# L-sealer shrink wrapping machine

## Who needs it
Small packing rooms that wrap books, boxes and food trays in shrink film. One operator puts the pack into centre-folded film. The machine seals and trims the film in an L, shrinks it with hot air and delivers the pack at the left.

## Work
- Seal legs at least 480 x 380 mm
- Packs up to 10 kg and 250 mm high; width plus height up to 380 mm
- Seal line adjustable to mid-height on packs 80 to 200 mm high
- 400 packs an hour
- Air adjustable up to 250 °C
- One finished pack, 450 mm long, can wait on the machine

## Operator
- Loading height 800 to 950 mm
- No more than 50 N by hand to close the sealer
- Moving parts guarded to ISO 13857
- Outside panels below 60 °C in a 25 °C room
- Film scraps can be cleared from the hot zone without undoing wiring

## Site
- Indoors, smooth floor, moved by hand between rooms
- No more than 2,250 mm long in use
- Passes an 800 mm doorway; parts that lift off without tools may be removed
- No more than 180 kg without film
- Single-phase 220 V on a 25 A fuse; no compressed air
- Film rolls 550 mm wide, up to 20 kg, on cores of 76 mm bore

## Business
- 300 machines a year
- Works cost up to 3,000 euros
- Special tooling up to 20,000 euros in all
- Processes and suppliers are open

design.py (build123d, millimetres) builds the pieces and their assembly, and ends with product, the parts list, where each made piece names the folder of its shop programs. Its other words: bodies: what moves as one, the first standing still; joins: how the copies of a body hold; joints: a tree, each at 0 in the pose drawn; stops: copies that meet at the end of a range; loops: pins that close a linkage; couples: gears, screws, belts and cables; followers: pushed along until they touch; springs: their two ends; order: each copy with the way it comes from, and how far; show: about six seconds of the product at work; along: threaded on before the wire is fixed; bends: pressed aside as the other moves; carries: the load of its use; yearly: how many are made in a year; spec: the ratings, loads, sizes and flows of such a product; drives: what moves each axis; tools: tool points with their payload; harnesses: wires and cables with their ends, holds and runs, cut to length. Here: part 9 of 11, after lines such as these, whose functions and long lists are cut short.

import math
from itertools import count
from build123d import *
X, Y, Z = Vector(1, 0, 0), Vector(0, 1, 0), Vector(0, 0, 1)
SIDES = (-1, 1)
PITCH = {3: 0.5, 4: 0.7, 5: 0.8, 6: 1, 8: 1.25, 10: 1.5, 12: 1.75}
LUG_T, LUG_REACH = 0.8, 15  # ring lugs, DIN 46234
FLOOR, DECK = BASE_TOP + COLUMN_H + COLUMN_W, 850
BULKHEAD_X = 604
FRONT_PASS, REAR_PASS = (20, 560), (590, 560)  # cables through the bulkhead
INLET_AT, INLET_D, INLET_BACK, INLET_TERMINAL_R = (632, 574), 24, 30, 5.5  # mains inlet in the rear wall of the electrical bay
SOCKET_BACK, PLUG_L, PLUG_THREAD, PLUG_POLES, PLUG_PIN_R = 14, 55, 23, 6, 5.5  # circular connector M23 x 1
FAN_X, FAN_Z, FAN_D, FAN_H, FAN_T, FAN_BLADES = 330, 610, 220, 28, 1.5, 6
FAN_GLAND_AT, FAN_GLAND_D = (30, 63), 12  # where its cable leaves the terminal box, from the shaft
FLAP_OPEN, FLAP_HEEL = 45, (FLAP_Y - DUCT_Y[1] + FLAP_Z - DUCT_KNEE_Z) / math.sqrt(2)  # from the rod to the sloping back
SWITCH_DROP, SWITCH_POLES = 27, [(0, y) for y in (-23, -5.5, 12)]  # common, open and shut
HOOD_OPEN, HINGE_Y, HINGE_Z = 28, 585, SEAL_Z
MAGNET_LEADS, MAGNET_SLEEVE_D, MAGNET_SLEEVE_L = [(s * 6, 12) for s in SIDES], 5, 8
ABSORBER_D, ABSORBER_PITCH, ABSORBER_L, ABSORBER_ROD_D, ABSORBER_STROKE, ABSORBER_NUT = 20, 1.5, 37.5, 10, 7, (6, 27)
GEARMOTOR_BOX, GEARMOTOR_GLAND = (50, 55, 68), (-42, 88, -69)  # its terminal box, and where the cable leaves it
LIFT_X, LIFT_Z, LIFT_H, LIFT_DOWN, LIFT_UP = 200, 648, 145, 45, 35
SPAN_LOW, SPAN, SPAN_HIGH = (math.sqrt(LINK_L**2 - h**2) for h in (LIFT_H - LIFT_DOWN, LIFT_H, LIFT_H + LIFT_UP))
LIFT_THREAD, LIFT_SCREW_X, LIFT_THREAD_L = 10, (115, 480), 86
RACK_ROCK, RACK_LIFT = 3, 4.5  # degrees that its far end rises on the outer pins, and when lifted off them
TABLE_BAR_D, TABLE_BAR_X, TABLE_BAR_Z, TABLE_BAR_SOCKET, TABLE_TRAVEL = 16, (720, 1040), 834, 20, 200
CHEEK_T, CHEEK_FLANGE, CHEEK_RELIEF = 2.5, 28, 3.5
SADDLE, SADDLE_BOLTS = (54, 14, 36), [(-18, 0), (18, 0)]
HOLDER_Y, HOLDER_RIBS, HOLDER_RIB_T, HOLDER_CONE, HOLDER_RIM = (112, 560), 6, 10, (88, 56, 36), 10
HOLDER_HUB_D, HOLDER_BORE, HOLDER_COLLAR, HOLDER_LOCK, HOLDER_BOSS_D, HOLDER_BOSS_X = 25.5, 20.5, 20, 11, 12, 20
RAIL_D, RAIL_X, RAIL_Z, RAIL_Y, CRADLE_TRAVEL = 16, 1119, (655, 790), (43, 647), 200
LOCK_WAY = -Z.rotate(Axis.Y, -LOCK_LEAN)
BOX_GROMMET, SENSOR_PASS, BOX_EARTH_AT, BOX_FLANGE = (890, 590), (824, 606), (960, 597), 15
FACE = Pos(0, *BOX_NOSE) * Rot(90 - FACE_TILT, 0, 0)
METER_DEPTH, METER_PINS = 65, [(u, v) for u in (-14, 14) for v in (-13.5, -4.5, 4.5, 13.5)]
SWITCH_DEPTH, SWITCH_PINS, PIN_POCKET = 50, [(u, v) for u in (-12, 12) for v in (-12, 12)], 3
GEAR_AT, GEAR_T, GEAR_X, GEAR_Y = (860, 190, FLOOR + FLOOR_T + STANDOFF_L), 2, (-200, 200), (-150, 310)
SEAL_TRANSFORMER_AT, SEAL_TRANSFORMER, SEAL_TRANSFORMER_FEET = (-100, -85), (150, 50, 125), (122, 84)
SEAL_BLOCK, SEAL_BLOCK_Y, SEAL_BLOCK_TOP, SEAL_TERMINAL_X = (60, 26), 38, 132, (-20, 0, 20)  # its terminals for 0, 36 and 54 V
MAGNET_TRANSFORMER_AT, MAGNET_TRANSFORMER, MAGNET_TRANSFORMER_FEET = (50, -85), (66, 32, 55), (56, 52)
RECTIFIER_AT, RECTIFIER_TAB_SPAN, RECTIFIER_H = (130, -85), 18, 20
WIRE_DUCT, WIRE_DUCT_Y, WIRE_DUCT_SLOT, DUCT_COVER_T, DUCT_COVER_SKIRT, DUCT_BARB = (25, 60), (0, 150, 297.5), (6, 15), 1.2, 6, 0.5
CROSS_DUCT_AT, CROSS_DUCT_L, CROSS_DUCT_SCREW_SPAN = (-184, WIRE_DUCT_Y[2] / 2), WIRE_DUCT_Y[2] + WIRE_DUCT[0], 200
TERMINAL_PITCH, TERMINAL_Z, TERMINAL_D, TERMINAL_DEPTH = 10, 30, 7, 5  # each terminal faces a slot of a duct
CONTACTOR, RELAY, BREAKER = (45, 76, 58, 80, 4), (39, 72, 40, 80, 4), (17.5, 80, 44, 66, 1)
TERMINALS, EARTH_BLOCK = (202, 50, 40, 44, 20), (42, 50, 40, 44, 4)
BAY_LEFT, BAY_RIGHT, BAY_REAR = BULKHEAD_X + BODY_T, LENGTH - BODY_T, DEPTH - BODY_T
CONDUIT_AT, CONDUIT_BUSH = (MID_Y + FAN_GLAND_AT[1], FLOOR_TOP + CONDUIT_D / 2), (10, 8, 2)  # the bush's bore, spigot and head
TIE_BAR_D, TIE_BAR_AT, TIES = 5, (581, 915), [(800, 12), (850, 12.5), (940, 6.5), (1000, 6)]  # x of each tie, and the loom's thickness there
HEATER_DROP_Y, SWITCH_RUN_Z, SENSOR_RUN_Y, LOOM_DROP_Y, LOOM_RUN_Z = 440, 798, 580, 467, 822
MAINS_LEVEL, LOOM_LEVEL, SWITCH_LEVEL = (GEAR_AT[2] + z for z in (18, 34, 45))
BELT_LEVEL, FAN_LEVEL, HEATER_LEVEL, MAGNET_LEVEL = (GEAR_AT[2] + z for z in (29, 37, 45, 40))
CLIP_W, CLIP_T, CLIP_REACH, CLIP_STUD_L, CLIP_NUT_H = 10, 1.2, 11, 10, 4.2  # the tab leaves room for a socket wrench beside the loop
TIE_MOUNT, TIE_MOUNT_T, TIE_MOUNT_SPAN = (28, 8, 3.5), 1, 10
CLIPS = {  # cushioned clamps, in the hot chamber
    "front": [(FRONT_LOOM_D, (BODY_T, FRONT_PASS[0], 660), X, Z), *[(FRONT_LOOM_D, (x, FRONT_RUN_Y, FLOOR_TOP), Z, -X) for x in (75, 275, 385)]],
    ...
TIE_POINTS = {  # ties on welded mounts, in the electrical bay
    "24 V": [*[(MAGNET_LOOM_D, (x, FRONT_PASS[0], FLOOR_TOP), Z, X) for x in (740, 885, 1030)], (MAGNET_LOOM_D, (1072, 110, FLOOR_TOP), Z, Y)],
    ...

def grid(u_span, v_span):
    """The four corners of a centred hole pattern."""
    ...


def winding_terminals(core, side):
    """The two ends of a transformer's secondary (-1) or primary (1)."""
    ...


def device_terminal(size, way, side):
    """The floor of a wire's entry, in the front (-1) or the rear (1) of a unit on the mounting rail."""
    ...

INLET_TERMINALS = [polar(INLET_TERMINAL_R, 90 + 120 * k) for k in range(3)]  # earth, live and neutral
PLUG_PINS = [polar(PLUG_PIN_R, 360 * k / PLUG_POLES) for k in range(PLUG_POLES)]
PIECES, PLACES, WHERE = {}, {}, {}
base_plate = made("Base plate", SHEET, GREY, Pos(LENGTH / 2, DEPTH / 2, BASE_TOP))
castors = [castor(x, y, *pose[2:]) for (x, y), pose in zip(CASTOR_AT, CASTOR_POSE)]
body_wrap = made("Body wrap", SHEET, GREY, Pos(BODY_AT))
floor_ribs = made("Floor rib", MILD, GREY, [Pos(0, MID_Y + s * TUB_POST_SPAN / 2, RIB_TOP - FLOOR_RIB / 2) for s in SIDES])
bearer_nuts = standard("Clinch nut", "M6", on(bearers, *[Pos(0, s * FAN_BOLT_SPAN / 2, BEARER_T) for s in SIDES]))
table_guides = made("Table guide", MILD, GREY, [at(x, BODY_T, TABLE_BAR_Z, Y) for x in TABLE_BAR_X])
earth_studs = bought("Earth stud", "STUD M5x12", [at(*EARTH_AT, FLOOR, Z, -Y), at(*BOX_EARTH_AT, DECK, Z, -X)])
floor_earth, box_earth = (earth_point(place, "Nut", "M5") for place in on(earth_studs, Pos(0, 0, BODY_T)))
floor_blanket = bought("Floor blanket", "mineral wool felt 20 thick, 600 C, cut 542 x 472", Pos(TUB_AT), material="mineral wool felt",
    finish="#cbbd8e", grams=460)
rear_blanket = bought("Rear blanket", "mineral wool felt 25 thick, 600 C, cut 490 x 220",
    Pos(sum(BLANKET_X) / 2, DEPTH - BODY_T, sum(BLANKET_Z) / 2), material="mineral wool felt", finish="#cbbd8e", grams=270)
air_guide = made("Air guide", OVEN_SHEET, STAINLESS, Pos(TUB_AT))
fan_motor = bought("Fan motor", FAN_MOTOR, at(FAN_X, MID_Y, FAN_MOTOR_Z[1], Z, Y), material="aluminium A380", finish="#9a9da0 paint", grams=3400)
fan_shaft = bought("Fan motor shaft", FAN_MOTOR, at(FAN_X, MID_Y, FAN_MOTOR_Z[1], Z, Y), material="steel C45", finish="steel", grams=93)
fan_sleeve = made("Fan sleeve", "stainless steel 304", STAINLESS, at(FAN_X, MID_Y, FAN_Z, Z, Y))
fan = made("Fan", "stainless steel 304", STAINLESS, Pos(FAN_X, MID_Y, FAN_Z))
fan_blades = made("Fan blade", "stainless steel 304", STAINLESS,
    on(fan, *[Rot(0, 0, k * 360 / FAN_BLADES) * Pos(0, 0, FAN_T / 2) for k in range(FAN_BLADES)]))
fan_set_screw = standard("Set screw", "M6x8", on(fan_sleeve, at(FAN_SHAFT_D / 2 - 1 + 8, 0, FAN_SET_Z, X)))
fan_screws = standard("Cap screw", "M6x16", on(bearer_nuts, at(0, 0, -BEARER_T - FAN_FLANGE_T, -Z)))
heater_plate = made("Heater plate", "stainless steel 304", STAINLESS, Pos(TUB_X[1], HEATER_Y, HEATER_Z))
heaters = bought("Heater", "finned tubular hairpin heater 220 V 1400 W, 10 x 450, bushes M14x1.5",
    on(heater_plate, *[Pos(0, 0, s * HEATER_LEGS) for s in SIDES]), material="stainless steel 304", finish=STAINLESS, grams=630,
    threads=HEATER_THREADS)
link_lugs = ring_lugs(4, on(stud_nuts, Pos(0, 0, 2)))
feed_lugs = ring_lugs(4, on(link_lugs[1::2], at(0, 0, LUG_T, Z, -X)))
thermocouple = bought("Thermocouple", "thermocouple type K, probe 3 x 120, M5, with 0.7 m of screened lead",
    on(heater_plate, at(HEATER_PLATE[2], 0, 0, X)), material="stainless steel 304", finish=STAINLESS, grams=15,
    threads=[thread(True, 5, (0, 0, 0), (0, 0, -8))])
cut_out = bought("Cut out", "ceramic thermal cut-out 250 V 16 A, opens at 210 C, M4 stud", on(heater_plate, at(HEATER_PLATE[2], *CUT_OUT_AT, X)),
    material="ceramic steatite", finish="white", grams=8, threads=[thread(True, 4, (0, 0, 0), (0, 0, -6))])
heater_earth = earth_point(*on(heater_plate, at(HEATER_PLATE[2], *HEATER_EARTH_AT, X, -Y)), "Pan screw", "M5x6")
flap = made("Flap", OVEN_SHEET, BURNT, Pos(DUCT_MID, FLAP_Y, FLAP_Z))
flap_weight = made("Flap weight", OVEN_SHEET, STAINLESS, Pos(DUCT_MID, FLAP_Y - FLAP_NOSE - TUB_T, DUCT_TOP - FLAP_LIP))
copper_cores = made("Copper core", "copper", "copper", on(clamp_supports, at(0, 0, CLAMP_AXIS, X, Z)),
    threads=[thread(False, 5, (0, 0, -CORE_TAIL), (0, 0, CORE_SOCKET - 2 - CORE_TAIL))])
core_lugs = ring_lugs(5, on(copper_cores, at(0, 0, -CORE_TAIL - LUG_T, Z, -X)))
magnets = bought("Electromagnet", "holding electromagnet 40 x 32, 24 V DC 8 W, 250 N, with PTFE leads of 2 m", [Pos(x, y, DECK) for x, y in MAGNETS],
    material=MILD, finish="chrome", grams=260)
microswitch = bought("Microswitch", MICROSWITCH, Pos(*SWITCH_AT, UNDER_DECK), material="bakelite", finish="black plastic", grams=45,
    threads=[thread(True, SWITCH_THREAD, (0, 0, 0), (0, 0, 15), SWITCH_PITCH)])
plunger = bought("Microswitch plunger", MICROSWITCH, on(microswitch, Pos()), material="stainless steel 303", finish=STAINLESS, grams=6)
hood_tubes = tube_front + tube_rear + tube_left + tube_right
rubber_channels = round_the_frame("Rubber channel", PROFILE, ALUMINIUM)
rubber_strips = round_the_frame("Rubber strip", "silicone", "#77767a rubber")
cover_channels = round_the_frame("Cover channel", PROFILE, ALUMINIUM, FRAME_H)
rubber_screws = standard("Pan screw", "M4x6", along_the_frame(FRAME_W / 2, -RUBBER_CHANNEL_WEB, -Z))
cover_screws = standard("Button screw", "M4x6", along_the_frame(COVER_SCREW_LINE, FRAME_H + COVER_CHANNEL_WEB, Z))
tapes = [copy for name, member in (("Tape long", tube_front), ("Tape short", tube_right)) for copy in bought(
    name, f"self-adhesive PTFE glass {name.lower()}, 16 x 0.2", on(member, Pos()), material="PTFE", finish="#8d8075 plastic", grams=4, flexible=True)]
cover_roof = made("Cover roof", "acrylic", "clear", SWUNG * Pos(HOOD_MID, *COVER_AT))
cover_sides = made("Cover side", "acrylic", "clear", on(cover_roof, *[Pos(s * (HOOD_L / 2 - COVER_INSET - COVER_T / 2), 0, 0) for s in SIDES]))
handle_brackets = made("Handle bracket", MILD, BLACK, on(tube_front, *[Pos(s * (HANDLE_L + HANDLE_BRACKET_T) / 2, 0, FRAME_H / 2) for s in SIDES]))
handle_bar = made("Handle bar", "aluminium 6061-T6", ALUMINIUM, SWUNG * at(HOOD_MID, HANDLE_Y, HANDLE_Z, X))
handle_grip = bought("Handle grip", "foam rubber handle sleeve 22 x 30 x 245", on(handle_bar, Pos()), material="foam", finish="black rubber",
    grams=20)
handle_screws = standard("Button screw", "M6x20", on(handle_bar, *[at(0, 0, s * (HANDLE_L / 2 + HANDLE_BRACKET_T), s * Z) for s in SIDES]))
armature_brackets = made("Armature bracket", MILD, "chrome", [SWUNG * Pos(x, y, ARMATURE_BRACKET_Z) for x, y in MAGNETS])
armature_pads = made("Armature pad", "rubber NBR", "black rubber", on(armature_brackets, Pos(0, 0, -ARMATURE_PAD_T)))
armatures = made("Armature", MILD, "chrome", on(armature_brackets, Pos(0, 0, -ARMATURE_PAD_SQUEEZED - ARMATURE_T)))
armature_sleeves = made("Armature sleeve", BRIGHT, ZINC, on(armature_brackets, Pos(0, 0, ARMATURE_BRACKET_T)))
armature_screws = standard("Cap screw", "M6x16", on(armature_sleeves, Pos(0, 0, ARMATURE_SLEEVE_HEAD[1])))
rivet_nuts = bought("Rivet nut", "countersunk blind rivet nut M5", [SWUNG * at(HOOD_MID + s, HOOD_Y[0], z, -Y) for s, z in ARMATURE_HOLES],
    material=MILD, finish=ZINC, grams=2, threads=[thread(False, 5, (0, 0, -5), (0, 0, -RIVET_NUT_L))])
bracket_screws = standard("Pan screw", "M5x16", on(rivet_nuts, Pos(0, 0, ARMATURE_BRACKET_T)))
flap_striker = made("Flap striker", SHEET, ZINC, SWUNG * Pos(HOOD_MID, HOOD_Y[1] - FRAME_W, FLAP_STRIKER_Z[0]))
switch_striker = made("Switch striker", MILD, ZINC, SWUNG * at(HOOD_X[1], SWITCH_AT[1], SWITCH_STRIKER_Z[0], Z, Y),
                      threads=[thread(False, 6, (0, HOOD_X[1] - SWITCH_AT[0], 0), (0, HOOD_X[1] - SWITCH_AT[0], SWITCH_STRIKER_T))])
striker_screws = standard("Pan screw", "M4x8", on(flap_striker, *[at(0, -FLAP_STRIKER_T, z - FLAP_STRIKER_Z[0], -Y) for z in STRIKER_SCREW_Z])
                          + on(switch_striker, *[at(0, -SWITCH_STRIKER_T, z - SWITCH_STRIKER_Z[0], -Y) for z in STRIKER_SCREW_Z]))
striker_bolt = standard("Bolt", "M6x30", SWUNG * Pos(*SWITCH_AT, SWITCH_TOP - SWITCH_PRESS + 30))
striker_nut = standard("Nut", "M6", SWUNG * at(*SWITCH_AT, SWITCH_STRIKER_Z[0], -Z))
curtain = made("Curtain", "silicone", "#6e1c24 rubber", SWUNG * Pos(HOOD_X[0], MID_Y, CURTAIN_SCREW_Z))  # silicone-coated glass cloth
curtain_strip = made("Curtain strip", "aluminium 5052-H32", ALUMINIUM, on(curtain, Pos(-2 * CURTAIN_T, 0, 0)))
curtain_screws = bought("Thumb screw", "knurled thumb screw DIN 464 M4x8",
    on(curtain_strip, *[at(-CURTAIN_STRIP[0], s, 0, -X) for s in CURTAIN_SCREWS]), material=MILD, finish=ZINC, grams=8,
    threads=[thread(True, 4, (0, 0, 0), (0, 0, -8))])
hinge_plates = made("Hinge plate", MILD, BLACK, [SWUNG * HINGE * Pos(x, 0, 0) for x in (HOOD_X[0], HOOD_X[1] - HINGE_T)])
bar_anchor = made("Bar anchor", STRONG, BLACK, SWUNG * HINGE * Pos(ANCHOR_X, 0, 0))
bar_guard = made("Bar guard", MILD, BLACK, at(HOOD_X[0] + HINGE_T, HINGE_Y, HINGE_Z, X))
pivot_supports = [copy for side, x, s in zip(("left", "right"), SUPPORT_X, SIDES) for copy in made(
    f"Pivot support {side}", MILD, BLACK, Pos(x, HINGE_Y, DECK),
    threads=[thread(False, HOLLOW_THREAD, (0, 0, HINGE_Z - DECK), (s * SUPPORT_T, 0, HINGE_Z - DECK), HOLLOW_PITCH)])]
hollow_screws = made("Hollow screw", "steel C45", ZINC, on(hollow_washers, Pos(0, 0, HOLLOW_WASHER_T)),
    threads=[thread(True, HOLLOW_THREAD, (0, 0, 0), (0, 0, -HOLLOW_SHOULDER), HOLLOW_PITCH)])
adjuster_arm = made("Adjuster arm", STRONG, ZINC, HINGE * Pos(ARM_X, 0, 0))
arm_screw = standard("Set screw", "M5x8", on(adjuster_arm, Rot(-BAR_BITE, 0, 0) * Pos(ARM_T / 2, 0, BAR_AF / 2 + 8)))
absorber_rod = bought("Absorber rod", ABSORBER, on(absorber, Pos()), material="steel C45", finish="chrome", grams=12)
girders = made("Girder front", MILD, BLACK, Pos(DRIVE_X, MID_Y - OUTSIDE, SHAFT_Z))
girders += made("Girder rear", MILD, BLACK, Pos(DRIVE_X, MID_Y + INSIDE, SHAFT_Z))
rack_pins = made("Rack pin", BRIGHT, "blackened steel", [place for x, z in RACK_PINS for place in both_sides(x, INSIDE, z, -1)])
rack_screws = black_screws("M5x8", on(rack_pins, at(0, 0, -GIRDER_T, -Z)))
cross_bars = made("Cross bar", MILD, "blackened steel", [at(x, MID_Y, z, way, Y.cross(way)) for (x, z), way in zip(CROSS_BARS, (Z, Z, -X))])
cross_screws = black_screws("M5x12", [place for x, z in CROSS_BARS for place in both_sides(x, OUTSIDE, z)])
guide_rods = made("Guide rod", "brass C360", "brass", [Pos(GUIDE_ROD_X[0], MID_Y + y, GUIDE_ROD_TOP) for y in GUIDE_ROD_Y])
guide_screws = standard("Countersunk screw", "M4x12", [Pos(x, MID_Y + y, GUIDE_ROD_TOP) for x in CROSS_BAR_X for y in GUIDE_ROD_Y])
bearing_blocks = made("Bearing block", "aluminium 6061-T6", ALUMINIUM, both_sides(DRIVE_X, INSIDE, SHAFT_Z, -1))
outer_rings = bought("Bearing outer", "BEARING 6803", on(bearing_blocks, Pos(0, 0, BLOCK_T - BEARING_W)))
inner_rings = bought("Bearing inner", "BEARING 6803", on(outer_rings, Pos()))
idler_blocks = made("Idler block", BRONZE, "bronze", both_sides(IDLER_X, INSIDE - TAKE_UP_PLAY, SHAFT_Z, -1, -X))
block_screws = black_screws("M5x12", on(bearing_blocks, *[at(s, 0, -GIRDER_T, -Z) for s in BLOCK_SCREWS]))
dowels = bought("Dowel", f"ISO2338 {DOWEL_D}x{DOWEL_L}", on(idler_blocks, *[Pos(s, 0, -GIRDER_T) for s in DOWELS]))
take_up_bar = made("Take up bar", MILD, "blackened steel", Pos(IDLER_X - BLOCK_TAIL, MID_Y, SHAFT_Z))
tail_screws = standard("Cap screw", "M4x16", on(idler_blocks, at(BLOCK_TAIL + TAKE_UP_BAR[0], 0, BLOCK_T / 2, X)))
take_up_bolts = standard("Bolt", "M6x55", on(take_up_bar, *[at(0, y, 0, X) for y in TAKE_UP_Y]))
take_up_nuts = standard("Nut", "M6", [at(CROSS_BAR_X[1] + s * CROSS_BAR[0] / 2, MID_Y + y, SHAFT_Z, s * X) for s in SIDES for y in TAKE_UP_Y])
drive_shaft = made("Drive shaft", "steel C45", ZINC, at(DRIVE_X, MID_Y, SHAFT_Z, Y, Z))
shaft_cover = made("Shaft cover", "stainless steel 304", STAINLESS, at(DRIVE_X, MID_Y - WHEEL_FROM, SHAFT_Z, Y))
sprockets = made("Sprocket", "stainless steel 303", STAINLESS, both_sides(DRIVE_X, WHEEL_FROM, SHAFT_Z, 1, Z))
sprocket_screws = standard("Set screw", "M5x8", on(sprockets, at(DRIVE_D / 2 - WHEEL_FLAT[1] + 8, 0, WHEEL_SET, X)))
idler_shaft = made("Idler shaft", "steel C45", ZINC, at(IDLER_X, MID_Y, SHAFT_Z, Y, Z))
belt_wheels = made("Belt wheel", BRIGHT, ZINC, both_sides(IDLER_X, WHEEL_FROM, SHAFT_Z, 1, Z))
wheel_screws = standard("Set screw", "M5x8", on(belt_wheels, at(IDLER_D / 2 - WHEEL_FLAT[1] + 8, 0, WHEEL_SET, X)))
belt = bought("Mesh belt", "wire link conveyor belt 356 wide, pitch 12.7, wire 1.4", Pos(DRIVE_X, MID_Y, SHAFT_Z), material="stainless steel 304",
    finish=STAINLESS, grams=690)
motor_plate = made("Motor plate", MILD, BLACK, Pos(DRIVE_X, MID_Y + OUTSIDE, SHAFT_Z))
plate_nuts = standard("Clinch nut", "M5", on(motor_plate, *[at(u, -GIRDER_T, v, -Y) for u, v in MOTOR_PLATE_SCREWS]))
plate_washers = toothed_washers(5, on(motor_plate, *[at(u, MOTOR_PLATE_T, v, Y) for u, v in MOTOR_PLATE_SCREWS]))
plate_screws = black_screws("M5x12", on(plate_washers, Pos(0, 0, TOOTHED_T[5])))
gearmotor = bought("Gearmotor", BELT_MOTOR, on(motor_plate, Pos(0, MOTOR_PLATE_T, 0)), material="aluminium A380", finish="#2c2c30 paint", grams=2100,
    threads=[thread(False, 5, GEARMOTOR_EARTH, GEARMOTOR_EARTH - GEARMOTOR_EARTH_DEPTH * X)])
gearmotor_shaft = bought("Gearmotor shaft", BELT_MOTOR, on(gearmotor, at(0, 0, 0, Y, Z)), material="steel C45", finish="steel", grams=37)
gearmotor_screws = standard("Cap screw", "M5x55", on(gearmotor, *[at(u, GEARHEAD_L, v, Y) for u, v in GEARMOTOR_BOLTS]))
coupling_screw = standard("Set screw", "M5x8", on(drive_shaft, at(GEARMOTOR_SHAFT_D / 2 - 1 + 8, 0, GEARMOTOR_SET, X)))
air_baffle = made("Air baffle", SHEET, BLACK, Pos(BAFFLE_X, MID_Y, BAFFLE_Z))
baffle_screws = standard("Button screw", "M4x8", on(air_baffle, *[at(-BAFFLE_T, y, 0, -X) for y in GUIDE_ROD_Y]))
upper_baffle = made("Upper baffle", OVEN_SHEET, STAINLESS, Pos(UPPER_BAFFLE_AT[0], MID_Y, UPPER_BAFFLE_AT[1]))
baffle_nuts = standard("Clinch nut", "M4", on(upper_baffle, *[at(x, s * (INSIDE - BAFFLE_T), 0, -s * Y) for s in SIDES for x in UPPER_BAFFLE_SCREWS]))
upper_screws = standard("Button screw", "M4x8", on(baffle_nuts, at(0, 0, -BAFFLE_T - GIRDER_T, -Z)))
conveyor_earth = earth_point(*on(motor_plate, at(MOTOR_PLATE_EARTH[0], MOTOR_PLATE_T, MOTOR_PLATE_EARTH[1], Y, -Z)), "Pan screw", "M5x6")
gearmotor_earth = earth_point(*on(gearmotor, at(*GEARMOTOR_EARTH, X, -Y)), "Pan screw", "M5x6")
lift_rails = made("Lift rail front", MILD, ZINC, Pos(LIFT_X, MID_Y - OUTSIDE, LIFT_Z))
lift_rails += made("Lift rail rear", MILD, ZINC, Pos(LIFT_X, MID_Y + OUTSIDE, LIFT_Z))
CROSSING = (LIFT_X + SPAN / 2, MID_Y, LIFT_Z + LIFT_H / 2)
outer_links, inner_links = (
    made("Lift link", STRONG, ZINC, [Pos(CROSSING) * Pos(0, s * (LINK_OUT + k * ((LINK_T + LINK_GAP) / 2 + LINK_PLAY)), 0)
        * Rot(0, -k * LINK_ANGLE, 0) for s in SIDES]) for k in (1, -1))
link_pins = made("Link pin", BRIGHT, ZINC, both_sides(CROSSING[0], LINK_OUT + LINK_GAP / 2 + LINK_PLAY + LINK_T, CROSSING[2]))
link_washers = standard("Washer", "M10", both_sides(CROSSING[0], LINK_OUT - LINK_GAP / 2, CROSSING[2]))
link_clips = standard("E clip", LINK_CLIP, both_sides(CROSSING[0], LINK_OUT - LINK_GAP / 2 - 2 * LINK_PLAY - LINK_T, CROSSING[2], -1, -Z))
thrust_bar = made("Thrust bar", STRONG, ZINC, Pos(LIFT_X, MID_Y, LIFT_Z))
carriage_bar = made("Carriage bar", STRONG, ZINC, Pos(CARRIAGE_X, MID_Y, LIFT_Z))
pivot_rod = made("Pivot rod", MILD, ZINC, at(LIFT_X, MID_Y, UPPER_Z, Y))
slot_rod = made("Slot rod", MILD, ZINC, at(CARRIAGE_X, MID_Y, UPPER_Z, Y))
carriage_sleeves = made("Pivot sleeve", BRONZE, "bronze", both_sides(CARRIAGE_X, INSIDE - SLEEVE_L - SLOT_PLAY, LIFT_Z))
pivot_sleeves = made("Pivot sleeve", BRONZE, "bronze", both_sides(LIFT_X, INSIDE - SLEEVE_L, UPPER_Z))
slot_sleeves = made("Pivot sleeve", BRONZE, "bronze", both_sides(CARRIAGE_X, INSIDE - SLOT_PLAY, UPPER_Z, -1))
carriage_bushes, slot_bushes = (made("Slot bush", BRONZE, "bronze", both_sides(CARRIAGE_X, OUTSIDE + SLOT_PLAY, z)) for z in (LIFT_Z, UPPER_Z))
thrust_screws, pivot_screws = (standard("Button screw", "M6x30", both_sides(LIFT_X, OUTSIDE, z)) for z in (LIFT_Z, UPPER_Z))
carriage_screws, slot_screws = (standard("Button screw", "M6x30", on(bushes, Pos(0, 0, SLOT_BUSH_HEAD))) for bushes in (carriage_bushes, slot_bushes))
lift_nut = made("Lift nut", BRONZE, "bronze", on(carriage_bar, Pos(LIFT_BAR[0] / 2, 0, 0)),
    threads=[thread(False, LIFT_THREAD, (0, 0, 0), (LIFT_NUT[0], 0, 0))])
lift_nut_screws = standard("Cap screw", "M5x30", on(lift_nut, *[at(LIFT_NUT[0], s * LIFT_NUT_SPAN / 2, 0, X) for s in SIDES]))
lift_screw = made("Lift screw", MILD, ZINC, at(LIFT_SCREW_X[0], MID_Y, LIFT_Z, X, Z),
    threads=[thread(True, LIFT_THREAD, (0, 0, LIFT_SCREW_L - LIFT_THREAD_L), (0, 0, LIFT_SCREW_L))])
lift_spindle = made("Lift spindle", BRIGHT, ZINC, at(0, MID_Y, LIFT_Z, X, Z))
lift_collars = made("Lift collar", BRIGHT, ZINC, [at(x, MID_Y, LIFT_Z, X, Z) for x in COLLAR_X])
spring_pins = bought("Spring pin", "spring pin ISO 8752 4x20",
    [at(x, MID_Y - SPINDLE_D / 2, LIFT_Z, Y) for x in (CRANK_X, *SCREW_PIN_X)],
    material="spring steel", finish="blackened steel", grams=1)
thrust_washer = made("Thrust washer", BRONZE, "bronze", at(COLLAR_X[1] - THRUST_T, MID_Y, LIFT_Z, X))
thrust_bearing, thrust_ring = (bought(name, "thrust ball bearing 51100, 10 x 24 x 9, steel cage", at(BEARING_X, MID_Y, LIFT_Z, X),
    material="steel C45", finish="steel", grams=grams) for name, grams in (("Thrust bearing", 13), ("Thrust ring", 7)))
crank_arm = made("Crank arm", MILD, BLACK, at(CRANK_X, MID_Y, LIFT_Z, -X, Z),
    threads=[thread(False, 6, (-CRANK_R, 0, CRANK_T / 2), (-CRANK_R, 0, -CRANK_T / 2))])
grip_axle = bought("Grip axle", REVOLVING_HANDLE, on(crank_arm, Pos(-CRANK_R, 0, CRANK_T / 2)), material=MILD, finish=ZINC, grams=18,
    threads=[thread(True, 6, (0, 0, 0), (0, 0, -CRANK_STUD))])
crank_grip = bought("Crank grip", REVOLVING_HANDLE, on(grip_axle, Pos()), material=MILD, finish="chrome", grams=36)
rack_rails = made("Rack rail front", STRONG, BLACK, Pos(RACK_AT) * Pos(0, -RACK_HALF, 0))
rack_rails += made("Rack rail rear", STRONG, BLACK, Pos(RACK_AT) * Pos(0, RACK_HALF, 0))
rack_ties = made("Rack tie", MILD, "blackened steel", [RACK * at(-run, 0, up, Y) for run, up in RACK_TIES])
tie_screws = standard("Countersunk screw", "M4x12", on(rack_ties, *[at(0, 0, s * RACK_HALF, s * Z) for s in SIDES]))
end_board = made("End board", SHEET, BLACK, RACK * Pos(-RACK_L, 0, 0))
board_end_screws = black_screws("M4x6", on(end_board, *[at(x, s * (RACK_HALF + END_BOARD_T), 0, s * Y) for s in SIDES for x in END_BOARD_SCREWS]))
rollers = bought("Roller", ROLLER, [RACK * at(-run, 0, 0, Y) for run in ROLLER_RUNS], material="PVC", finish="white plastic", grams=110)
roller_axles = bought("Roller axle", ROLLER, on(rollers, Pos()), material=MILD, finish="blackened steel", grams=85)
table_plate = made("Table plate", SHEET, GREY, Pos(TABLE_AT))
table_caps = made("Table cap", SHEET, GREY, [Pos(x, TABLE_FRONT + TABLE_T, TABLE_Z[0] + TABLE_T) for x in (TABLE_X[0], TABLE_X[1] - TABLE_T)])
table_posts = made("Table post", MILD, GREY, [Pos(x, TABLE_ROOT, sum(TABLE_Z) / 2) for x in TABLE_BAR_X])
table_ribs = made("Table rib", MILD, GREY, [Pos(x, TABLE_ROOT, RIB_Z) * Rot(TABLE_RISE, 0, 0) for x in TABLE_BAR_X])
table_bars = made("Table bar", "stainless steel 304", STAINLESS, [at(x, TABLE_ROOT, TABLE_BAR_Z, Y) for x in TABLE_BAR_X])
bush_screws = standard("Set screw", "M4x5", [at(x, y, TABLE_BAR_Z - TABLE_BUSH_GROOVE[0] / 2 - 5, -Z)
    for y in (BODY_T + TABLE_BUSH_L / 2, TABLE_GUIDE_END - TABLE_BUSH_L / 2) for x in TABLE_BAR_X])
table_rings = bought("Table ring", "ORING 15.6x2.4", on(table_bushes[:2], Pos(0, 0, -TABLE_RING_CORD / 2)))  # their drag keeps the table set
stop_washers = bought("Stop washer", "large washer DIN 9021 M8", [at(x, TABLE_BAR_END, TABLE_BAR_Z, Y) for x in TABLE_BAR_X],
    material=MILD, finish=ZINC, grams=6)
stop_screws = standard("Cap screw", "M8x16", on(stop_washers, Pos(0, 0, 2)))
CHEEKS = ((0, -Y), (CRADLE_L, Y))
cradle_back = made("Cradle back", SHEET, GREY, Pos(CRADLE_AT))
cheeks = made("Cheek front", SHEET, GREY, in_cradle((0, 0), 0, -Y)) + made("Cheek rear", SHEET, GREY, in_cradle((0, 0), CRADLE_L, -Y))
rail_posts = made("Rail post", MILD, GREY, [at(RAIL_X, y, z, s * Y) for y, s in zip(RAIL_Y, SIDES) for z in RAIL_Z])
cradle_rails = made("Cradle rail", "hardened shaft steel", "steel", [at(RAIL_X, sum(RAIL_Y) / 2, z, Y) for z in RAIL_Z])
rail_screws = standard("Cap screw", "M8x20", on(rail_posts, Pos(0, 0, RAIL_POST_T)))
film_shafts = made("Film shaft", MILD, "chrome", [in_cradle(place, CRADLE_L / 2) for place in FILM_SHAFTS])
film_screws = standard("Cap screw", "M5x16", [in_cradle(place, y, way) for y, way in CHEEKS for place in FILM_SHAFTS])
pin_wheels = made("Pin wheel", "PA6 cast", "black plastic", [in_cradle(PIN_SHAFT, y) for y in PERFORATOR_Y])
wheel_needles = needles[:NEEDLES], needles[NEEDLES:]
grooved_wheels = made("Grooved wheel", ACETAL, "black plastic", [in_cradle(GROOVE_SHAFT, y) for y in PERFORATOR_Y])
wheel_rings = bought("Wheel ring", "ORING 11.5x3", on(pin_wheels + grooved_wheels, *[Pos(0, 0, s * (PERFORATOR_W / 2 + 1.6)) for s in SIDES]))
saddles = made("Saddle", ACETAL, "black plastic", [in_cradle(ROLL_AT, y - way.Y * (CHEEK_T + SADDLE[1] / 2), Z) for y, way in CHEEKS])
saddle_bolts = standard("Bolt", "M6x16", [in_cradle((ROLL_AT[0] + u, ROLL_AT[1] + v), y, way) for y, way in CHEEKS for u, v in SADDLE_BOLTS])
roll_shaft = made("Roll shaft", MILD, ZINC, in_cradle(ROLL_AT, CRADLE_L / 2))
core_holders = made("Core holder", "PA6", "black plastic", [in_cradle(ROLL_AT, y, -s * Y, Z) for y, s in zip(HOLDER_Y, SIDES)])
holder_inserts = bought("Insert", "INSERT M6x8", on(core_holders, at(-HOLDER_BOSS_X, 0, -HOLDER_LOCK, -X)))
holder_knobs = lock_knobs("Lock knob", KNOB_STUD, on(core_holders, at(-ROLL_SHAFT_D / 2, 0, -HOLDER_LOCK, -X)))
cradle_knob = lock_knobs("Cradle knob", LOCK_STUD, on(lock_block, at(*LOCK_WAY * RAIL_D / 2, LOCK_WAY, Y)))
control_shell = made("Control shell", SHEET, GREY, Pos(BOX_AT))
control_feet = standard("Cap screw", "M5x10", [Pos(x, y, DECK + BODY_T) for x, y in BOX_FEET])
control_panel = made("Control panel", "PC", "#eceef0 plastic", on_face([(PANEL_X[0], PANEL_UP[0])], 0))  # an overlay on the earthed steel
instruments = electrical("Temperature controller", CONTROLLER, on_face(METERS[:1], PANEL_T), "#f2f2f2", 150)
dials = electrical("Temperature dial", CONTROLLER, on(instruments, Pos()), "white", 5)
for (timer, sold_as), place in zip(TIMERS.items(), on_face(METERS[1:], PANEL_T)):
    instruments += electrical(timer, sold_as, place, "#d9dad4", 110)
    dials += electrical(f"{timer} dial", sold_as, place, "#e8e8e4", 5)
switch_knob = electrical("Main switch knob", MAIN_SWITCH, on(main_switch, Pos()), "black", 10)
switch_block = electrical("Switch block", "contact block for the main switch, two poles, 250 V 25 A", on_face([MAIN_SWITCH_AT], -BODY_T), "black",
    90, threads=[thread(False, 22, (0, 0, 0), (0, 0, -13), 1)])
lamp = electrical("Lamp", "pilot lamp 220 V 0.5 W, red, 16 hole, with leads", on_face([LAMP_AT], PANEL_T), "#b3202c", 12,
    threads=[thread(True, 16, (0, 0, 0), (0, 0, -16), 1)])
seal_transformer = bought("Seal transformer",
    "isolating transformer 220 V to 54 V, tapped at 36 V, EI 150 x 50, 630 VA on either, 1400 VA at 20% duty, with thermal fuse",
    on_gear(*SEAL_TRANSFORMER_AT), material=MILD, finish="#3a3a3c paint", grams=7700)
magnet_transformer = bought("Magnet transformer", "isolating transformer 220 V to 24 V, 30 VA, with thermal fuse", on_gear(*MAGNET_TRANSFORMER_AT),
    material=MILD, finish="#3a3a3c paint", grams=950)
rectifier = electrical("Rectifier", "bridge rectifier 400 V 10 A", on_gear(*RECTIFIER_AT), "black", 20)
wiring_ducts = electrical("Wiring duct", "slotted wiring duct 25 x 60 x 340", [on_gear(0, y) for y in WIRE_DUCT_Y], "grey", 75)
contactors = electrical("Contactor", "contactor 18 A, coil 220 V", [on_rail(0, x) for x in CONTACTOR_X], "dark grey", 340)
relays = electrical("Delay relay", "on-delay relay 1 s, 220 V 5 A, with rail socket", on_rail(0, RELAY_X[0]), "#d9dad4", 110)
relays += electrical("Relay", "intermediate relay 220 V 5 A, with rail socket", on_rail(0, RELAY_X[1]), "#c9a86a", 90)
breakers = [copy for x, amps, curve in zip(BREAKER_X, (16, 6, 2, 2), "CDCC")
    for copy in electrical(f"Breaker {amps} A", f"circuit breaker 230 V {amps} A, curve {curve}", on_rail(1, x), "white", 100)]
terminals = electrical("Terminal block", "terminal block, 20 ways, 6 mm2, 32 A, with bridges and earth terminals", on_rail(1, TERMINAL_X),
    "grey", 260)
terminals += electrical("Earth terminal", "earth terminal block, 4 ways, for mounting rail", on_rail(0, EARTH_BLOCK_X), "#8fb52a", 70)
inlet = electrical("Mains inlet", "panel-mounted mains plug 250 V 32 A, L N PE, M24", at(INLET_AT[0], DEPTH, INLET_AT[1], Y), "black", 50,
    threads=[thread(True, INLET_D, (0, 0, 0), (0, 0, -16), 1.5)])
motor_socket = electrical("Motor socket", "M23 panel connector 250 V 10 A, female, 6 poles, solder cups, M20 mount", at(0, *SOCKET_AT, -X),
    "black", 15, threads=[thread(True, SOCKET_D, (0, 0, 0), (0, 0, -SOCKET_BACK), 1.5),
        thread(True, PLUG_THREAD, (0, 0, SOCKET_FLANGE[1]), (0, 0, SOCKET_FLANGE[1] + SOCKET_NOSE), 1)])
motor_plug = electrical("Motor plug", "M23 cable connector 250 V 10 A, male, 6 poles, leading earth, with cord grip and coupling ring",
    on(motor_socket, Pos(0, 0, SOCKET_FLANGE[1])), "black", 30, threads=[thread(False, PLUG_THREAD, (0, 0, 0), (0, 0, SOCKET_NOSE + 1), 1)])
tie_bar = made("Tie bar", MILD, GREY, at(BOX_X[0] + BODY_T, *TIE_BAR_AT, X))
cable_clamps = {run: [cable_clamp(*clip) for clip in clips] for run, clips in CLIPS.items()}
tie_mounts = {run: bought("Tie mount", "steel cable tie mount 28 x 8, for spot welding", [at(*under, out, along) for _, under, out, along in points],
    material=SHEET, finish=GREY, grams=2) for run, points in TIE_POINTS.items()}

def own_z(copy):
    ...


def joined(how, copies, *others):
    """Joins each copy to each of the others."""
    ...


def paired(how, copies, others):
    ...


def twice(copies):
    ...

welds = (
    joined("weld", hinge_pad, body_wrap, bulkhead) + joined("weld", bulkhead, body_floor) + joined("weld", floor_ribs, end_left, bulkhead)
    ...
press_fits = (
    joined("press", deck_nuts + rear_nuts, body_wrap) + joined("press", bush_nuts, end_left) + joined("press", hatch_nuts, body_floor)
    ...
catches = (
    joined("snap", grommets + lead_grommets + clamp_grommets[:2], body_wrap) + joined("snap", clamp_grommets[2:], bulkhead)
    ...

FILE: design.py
# The cover is solvent cemented, and bedded in its channels in silicone sealant. The tapes carry their own silicone adhesive.
bonds = (
    joined("glue", rear_blanket, body_wrap) + joined("rests", floor_blanket, floor_ribs) + joined("rests", lift_rails, air_guide)
    + joined("glue", handle_grip, handle_bar) + paired("glue", tapes, rubber_strips[::3]) + joined("glue", control_panel, control_shell)
    + joined("glue", cover_roof, cover_sides, cover_channels[:2]) + paired("glue", cover_sides, cover_channels[2:])
    + joined("glue", wheel_needles[0], pin_wheels[:1]) + joined("glue", wheel_needles[1], pin_wheels[1:])  # with epoxy
)
# Screws that turn or shake go in with thread locker for 230 C.
locked = (
    joined("glue", fan_set_screw, fan_sleeve) + paired("glue", armature_screws, armatures) + paired("glue", hollow_screws, pivot_supports)
    + paired("glue", fan_screws, bearer_nuts) + joined("glue", gearmotor_screws, motor_plate) + joined("glue", grip_axle, crank_arm)
    + paired("glue", sprocket_screws + wheel_screws + coupling_screw + arm_screw, sprockets + belt_wheels + drive_shaft + adjuster_arm)
    + paired("glue", thrust_screws + carriage_screws + pivot_screws + slot_screws, twice(thrust_bar + carriage_bar + pivot_rod + slot_rod))
    + paired("glue", bush_screws, table_guides * 2) + joined("glue", take_up_bolts, take_up_bar)
)
joins = welds + press_fits + catches + bonds + locked


# What moves


def joint(name, kind, parent, copy, axis, **more):
    """A joint whose body has the joint's name, through the origin of one of its copies."""
    return {"name": name, "type": kind, "on": parent, "moves": name, "at": list(WHERE[copy].position), "axis": list(axis), **more}


PACK_KG, FILM_KG, CONVEYOR_KG, HAND_FORCE = 10, 20, 19, 150
BELT_TORQUE, BELT_STALL = 2.2, 3  # N m
DIAL_NAMES = ("temperature", "seal time", "shrink time", "belt time")
LIFT_RATIO = PITCH[LIFT_THREAD] / 360
LIFT_FORCE = round(10 * (CONVEYOR_KG + PACK_KG) * SPAN_LOW / (LIFT_H - LIFT_DOWN), -1)  # in the screw, with the belt at its lowest
CARRIAGE_RANGE = [SPAN - SPAN_LOW, SPAN - SPAN_HIGH]
HOLDER_RANGES = [[CHEEK_T + SADDLE[1] + HOLDER_COLLAR - abs(y - cheek), HOLDER_Y[1] - HOLDER_Y[0] - 2 * HOLDER_CONE[2]]
    for y, (cheek, _) in zip(HOLDER_Y, CHEEKS)]

bodies = {
    "frame": [],
    "hood": hood_tubes + rubber_channels + rubber_strips + cover_channels + rubber_screws + cover_screws + tapes + cover_roof + cover_sides
    + handle_brackets + handle_bar + handle_grip + handle_screws + armature_brackets + armature_pads + armatures + armature_screws + bracket_screws
    + flap_striker + switch_striker + striker_screws + striker_bolt + striker_nut + curtain + curtain_strip + curtain_screws + hinge_plates
    + bar_anchor + bar_guard + rivet_nuts + armature_sleeves,
    "flap": flap + flap_weight,
    "plunger": plunger,
    "absorber": absorber_rod,
    "fan": fan_shaft + fan_sleeve + fan + fan_blades + fan_set_screw,
    "lift crank": lift_spindle + lift_screw + lift_collars + spring_pins + thrust_washer + thrust_bearing + crank_arm + grip_axle,
    "crank grip": crank_grip,
    "carriage": carriage_bar + carriage_sleeves + carriage_bushes + carriage_screws + lift_nut + lift_nut_screws,
    "outer links": outer_links + link_pins + link_washers + link_clips + slot_rod + slot_sleeves + slot_bushes + slot_screws,
    "inner links": inner_links,
    "conveyor": girders + rack_pins + rack_screws + cross_bars + cross_screws + guide_rods + guide_screws + bearing_blocks + outer_rings
    + idler_blocks + block_screws + upper_baffle + baffle_nuts + upper_screws + conveyor_earth + gearmotor_earth + plate_nuts + plate_washers
    + dowels + take_up_bar + tail_screws + take_up_bolts + take_up_nuts
    + belt + motor_plate + plate_screws + gearmotor + gearmotor_screws + air_baffle + baffle_screws + pivot_rod + pivot_sleeves + pivot_screws,
    "rack": rack_rails + rack_ties + tie_screws + end_board + board_end_screws + roller_axles,
    "belt drive": drive_shaft + shaft_cover + sprockets + sprocket_screws + inner_rings + gearmotor_shaft + coupling_screw,
    "idler": idler_shaft + belt_wheels + wheel_screws,
    **{f"roller {k + 1}": [roller] for k, roller in enumerate(rollers)},
    "table": table_plate + table_caps + table_posts + table_ribs + table_bars + stop_washers + stop_screws,
    "cradle": cradle_back + cheeks + rail_posts + cradle_rails + rail_screws + film_shafts + film_screws + wheel_rings + saddles + saddle_bolts,
    "cradle lock": cradle_knob,
    "roll": roll_shaft,
    **{f"holder {k + 1}": [core_holders[k], holder_inserts[k]] for k in range(2)},
    **{f"holder lock {k + 1}": [knob] for k, knob in enumerate(holder_knobs)},
    **{f"pin wheel {k + 1}": [pin_wheels[k], *wheel_needles[k]] for k in range(2)},
    **{f"grooved wheel {k + 1}": [wheel] for k, wheel in enumerate(grooved_wheels)},
    "main switch": switch_knob,
    **{name: [dial] for name, dial in zip(DIAL_NAMES, dials)},
    **{f"swivel {k + 1}": [fork] for k, (_, fork, _) in enumerate(castors)},
    **{f"wheel {k + 1}": [wheel] for k, (_, _, wheel) in enumerate(castors)},
}
joints = [
    joint("hood", "hinge", "frame", bar_guard[0], X, range=[0, HOOD_OPEN]),
    joint("flap", "hinge", "frame", flap[0], -X, range=[0, FLAP_OPEN]),
    joint("plunger", "slide", "frame", plunger[0], -Z, range=[0, 3]),
    joint("absorber", "slide", "frame", absorber_rod[0], Z, range=[0, ABSORBER_STROKE]),
    joint("fan", "hinge", "frame", fan[0], Z),
    joint("lift crank", "hinge", "frame", lift_spindle[0], X, range=[mm / LIFT_RATIO for mm in CARRIAGE_RANGE]),
    joint("crank grip", "hinge", "lift crank", crank_grip[0], X),
    joint("carriage", "slide", "frame", carriage_bar[0], -X, range=CARRIAGE_RANGE),
    joint("outer links", "hinge", "frame", thrust_bar[0], -Y),
    {**joint("inner links", "hinge", "outer links", link_pins[0], Y), "at": list(CROSSING)},
    joint("conveyor", "hinge", "inner links", pivot_rod[0], -Y),
    joint("belt drive", "hinge", "conveyor", drive_shaft[0], -Y),
    joint("idler", "hinge", "conveyor", idler_shaft[0], -Y),
    joint("rack", "hinge", "conveyor", rack_pins[0], Y, range=[0, RACK_ROCK], lifts_off=True),
    *[joint(f"roller {k + 1}", "hinge", "rack", roller, -Y) for k, roller in enumerate(rollers)],
    joint("table", "slide", "frame", table_bars[0], -Y, range=[0, TABLE_TRAVEL], holds_by=[table_rings[0], table_bars[0]]),
    joint("cradle lock", "screw", "frame", cradle_knob[0], LOCK_WAY, range=[0, 15 * 360], pitch=PITCH[6], comes_out=True),
    joint("cradle", "slide", "frame", cradle_rails[0], -Y, range=[0, CRADLE_TRAVEL], after={"cradle lock": 360},
        holds_by=cradle_knob + cradle_rails[:1]),
    joint("roll", "hinge", "cradle", roll_shaft[0], Y, lifts_off=True),
    *[joint(f"holder {k + 1}", "slide", "roll", holder, own_z(holder), range=HOLDER_RANGES[k], after={f"holder lock {k + 1}": 360},
        holds_by=[holder_knobs[k], roll_shaft[0]]) for k, holder in enumerate(core_holders)],
    *[joint(f"holder lock {k + 1}", "screw", f"holder {k + 1}", knob, own_z(knob), range=[0, 11 * 360], pitch=PITCH[6], comes_out=True)
        for k, knob in enumerate(holder_knobs)],
    *[joint(f"pin wheel {k + 1}", "hinge", "cradle", wheel, Y) for k, wheel in enumerate(pin_wheels)],
    *[joint(f"grooved wheel {k + 1}", "hinge", "cradle", wheel, -Y) for k, wheel in enumerate(grooved_wheels)],
    joint("main switch", "hinge", "frame", switch_knob[0], -own_z(switch_knob[0]), range=[0, 90]),
    *[joint(name, "hinge", "frame", dial, -own_z(dial), range=[-140, 140]) for name, dial in zip(DIAL_NAMES, dials)],
    *[joint(f"swivel {k + 1}", "hinge", "frame", fork, Z) for k, (_, fork, _) in enumerate(castors)],
    *[joint(f"wheel {k + 1}", "hinge", f"swivel {k + 1}", wheel, own_z(wheel)) for k, (_, _, wheel) in enumerate(castors)],
]


# Wiring
#
# Supplies:
#   220 V 19 A, L N PE, fused at 25 A on the site: inlet X0, terminals X1, main switch Q1, then as L1 to the busbar of the breakers and as N1 back to X1; 6 mm2.
#   Earth: from X1 to studs in the body and the control box, 6 mm2; from X2 to the heater plate and both motors, and on to the conveyor.
#   The three electrical covers are earthed through the toothed washers under their screws.
#   36 V 36 A: the tap of the seal transformer T1.    24 V DC 0.7 A: magnet transformer T2 and rectifier V1.
# Heaters E1 and E2, 2 x 1400 W in parallel, 12.7 A: breaker F1 of 16 A, contactor K1, cut-out B2; 2.5 mm2.
# Sealing wire E3, 1300 W: breaker F2 of 6 A, contactor K2, T1; 1.5 mm2 before the transformer, and 6 mm2 in silicone to the two copper cores.
#   It has 1 ohm and 4.4 J/K, so it gains 300 K in a second before any loss; the seal timer ends at 1.5 s.
#   The tap's winding carries 17.5 A steadily. A seal of 1 s in 10 is 11.4 A rms, and 500 seals of 1.5 s an hour are 16.4.
# Fan motor M1, 120 W: breaker F3 of 2 A, contactor K3, which the delay relay K5 closes; 3 x 0.75 mm2.
# Belt motor M2, 25 W: F3, contactor K4, socket X3 and its plug; 3 x 0.75 mm2.
# Magnets Y1 and Y2, 2 x 8 W: breaker F4 of 2 A, T2, V1, then the relay K6, which lets the hood go at once; their own leads of 0.5 mm2.
# Controller A1, timers A2 to A4 and pilot lamp H1: F4, as net LC; each has a feed, a neutral and a wire to the coil that it works; 0.75 mm2.
# Thermocouple B1: input of A1, screened, on a way and through a grommet of its own.
# Hood microswitch S1: feeds the seal and shrink timers as the hood shuts, and starts the belt timer as it opens again; 3 x 0.75 mm2.
#   The belt timer's contact is fed only while the hood is open, and switching the mains on starts nothing.
# Ways of X1, side a to the front and b to the rear; ways of one net are bridged, so that each clamp takes one wire:
#   1-2 L, 3-4 N, 5-7 PE, 8-12 N1, 13-14 LC, 15 HEAT, 16 SEAL, 17 SHRINK, 18 BELT, 19 SHUT, 20 OPEN.
# Two wires in the terminal of a breaker, contactor, relay or instrument are of one size, and share a twin ferrule.
# Each wire carries a marker with the name of its terminal at both ends.
# Near the oven wires have silicone or PTFE on them, sleeves and braids are of glass fibre, and lugs and receptacles are bare and nickel plated.
# Cable ties are of ETFE, for 150 C; there are none in the chamber.

FRONT, REAR = SIDES
MAINS_A, HEATER_A, SEAL_A, WIRE_A, FAN_A, BELT_A, MAGNET_A, CONTROL_A, COIL_A = 19, 12.7, 5.9, 36, 1, 0.3, 0.35, 0.4, 0.05
BEHIND_PANEL, LINK_DEPTH, DROP_DEPTH = -Plane(FACE).z_dir, 78, 93  # behind the face, links cross and the loom's wires turn down
LANE_Z, LANE_PITCH, CORE_PITCH, MAINS_PITCH = GEAR_AT[2] + 12, 3.7, 2.7, 6  # wires lie one above the other in a duct
THIN_SIDE, THICK_SIDE = -4, 4  # in the rear duct control wires lie before its middle, and mains wires behind it
CROSS_X = GEAR_AT[0] + CROSS_DUCT_AT[0]
SHEATH_X, SPREAD = CROSS_X - 6, 20  # sheaths end inside the cross duct, and their cores spread to their lanes
BELT_CORD_L, BELT_CORD_BOW = 305, Vector(-200, 575, 640)  # its loop follows the whole lift
PANEL_FORK_Z, LEFT_FORK_Z, LOOM_FORK_RUN, STRIPPED_L = DECK + 22, DECK - 100, 50, 30

front_duct, middle_duct, rear_duct = wiring_ducts
DUCT_LINE = {duct: GEAR_AT[1] + y for duct, y in zip(wiring_ducts, WIRE_DUCT_Y)}
ENDS, HOLDS, LANES = {}, {}, {}

def spot(copy, x, y, z):
    return (WHERE[copy] * Pos(x, y, z)).position


def place(name):
    """Where an end or a hold is."""
    return Vector({**ENDS, **HOLDS}[name]["at"])


def wire_end(name, copy, by, point, out, **more):
    ENDS[name] = {"on": copy, "by": by, "at": list(point), "out": list(out), **more}


def lug_end(name, copy, lug, d):
    wire_end(name, copy, f"ring M{d}", spot(lug, LUG_REACH, 0, d / 2), Plane(WHERE[lug]).x_dir, drawn=lug)


def sheath_end(name, point, along):
    ENDS[name] = {"by": "strip", "at": list(point), "along": list(along)}


def hold(name, point, along, **more):
    HOLDS[name] = {"at": list(point), "along": list(along), **more}


# Terminals of the units on the rails, from the left: in the front, and in the rear
RAIL_UNITS = {
    **{f"F{k + 1}": (unit, BREAKER, ["2"], ["1"]) for k, unit in enumerate(breakers)},
    **{f"K{k + 1}": (unit, CONTACTOR, ["2", "4"], ["1", "3", "A1", "A2"]) for k, unit in enumerate(contactors)},
    "K5": (relays[0], RELAY, [], ["15", "18", "A1", "A2"]),
    "K6": (relays[1], RELAY, ["11", "21", "14", "24"], ["12", "22", "A1", "A2"]),
    **{f"X{k + 1}": (unit, size, *[[f"{way + 1}{side}" for way in range(size[4])] for side in "ab"])
        for k, (unit, size) in enumerate(zip(terminals, (TERMINALS, EARTH_BLOCK)))},
}
for tag, (unit, size, *rows) in RAIL_UNITS.items():
    for side, row in zip(SIDES, rows):
        for way, mark in enumerate(row):
            wire_end(f"{tag}:{mark}", unit, "ferrule", spot(unit, *device_terminal(size, way, side)), side * Y)
for tag, unit, core, side in (("T1:P", *seal_transformer, SEAL_TRANSFORMER, REAR), ("T2:P", *magnet_transformer, MAGNET_TRANSFORMER, REAR),
        ("T2:S", *magnet_transformer, MAGNET_TRANSFORMER, FRONT)):
    for k, point in enumerate(winding_terminals(core, side)):
        wire_end(f"{tag}{k + 1}", unit, "ferrule", spot(unit, *point), side * Y)
for mark, x in zip(("0V", "36V"), SEAL_TERMINAL_X):
    wire_end(f"T1:{mark}", *seal_transformer, "ferrule", spot(*seal_transformer, x, SEAL_BLOCK_Y, SEAL_BLOCK_TOP - TERMINAL_DEPTH), Z)
# A square bridge (KBPC) has plus and minus on one diagonal, and its AC tabs on the other
for mark, tab in zip(("minus", "AC2", "AC1", "plus"), grid(RECTIFIER_TAB_SPAN, RECTIFIER_TAB_SPAN)):
    wire_end(f"V1:{mark}", *rectifier, "spade 6.3", spot(*rectifier, *tab, RECTIFIER_H), Z, row=list(X))
ON_PLATE = set(ENDS)

# Terminals behind the panel
for k, unit in enumerate(instruments):
    for mark, pin in {"L": 0, "START": 1, "N": 3, "COM": 4, "OUT": 5}.items():
        wire_end(f"A{k + 1}:{mark}", unit, "ferrule", spot(unit, *METER_PINS[pin], PIN_POCKET - METER_DEPTH), BEHIND_PANEL)
SENSOR_PINS = [spot(instruments[0], *pin, PIN_POCKET - METER_DEPTH) for pin in METER_PINS[1:3]]
wire_end("A1:TC", instruments[0], "screw", (SENSOR_PINS[0] + SENSOR_PINS[1]) / 2, BEHIND_PANEL, pins=dict(zip("12", map(list, SENSOR_PINS))))
for mark, pin in zip("2143", SWITCH_PINS):
    wire_end(f"Q1:{mark}", *switch_block, "ferrule", spot(*switch_block, *pin, PIN_POCKET - SWITCH_DEPTH), BEHIND_PANEL)
for mark, s in zip("LN", SIDES):
    wire_end(f"H1:{mark}", *lamp, "lead", spot(*lamp, 0, 3 * s, -40), BEHIND_PANEL)

# Terminals in the body and on the conveyor
wire_end("X0", *inlet, "ferrule", spot(*inlet, 0, 0, TERMINAL_DEPTH - INLET_BACK), -Y,
    pins={mark: list(spot(*inlet, *pin, TERMINAL_DEPTH - INLET_BACK)) for mark, pin in zip(("PE", "L", "N"), INLET_TERMINALS)})
for name, copy, parts in (("body", earth_studs[0], floor_earth), ("box", earth_studs[1], box_earth), ("heaters", *heater_plate, heater_earth),
        ("conveyor", *motor_plate, conveyor_earth), ("M2", *gearmotor, gearmotor_earth)):
    lug_end(f"PE:{name}", copy, parts[1], 5)
for name, heater, lug in zip(("E1:L link", "E1:N link", "E2:N link", "E2:L link", "E1:N", "E2:L"), twice(heaters) + heaters, link_lugs + feed_lugs):
    lug_end(name, heater, lug, 4)
for k, s in enumerate(SIDES):
    lug_end(f"E3:{k + 1}", copper_cores[k], core_lugs[k], 5)
    wire_end(f"B2:{k + 1}", *cut_out, "spade 6.3 uninsulated", spot(*cut_out, s * 4.4, 0, 21), X, row=list(Z))
    wire_end(f"Y{k + 1}", magnets[k], "lead", spot(magnets[k], 0, MAGNET_LEADS[0][1], -MAGNET_SLEEVE_L), -Z, row=list(X),
        pitch=2 * MAGNET_LEADS[1][0])
for mark, pole in zip(("COM", "NC", "NO"), SWITCH_POLES):
    wire_end(f"S1:{mark}", *microswitch, "fork M4", spot(*microswitch, *pole, -SWITCH_DROP), -X.rotate(Axis.Z, 45), row=list(-Z))
wire_end("B1", *thermocouple, "lead", spot(*thermocouple, 0, 0, 18), X)
wire_end("M1", *fan_motor, "lead", (FAN_X + FAN_GLAND_AT[0], *CONDUIT_AT), X)
wire_end("M2", *gearmotor, "lead", spot(*gearmotor, *GEARMOTOR_GLAND), -X)
wire_end("X3", *motor_socket, "solder", spot(*motor_socket, 0, 0, -SOCKET_BACK), X,
    pins={mark: list(spot(*motor_socket, *pin, -SOCKET_BACK)) for mark, pin in zip("123", PLUG_PINS)})
wire_end("X3 plug", *motor_socket, f"M23 {PLUG_POLES}", spot(*motor_plug, 0, 0, PLUG_L), -X, drawn=motor_plug[0])

# Clamps, ties, forks, and the ends of sheaths
for run, clips in CLIPS.items():
    for k, ((d, under, out, along), parts) in enumerate(zip(clips, cable_clamps[run])):
        hold(f"{run} {k + 1}", Vector(under) + out * (CLIP_T + d / 2), along, by=parts[1], after=parts[2])
for run, points in TIE_POINTS.items():
    later = {"after": control_feet[-1]} if run == "loom" else {}  # the panel loom comes with the control box
    for k, ((d, under, out, along), mount) in enumerate(zip(points, tie_mounts[run])):
        hold(f"{run} {k + 1}", Vector(under) + out * (TIE_MOUNT[2] + d / 2), along, tie=mount, **later)
for k, (x, d) in enumerate(TIES):
    hold(f"tie {k + 1}", (x, TIE_BAR_AT[0] + (TIE_BAR_D + d) / 2, TIE_BAR_AT[1]), X, tie=tie_bar[0])
hold("panel fork", (*BOX_GROMMET, PANEL_FORK_Z), Z)
LOOM_FOOT = Vector(place("loom 4").X, LOOM_DROP_Y, LOOM_LEVEL)
LOOM_WAY = -X.rotate(Axis.Z, -20)  # from the right wall into the rear duct's open end
hold("loom fork", LOOM_FOOT + LOOM_FORK_RUN * LOOM_WAY, LOOM_WAY)
hold("left fork", (place("E3:1").X, place("Y1").Y, LEFT_FORK_Z), Z)
hold("right fork", (BULKHEAD_X - SPREAD, *FRONT_PASS), X)
hold("bay fork", (BAY_LEFT + SPREAD / 2, *FRONT_PASS), X)
hold("magnet fork", (place("K6:24").X + 1.5 * SPREAD, DUCT_LINE[front_duct], MAGNET_LEVEL), -X)
hold("mains fork", (SHEATH_X, DUCT_LINE[rear_duct] + THICK_SIDE, MAINS_LEVEL), X)
hold("feed fork", (CROSS_X, DUCT_LINE[middle_duct] - SPREAD, LANE_Z), Y)
hold("T2 fork", (place("T2:P1").X - 2 * SPREAD, DUCT_LINE[front_duct], LANE_Z + LANE_PITCH), X)
hold("heater fork", (SHEATH_X, DUCT_LINE[front_duct], HEATER_LEVEL), X)
sheath_end("fan sheath", (SHEATH_X, DUCT_LINE[front_duct], FAN_LEVEL), X)
sheath_end("belt sheath", (CROSS_X, DUCT_LINE[front_duct] + 2 * SPREAD, BELT_LEVEL), -Y)
sheath_end("socket sheath", place("X3") + STRIPPED_L * X, -X)
sheath_end("switch sheath", (place("X1:14a").X - 2 * SPREAD, DUCT_LINE[middle_duct], SWITCH_LEVEL), X)
sheath_end("S1 sheath", place("S1:COM") + Vector(-22, -42, -8), Y)


def way_from(start, *moves):
    """The way of a run. A move is the next hold or end, the free length to it, a point, or (axis, coordinate) for a leg along that axis."""
    via, here = [start], place(start)
    for move in moves:
        if isinstance(move, (int, float)):
            via.append(move)
            continue
        if isinstance(via[-1], str):
            via.append(0)
        here = place(move) if isinstance(move, str) else move if isinstance(move, Vector) else here + move[0] * (move[1] - here.dot(move[0]))
        via.append(move if isinstance(move, str) else list(here))
    return via


def slack(*way, duct=None, **more):
    """A run that finds its own shape between its holds."""
    return {"via": way_from(*way), **({"in": duct} if duct else {}), **more}


def dressed(*way, **more):
    """A run that is bent by hand along its points, which give it its length."""
    return slack(*way, dressed=True, **more)


def level_with(name, *axes):
    return [(axis, place(name).dot(axis)) for axis in axes]
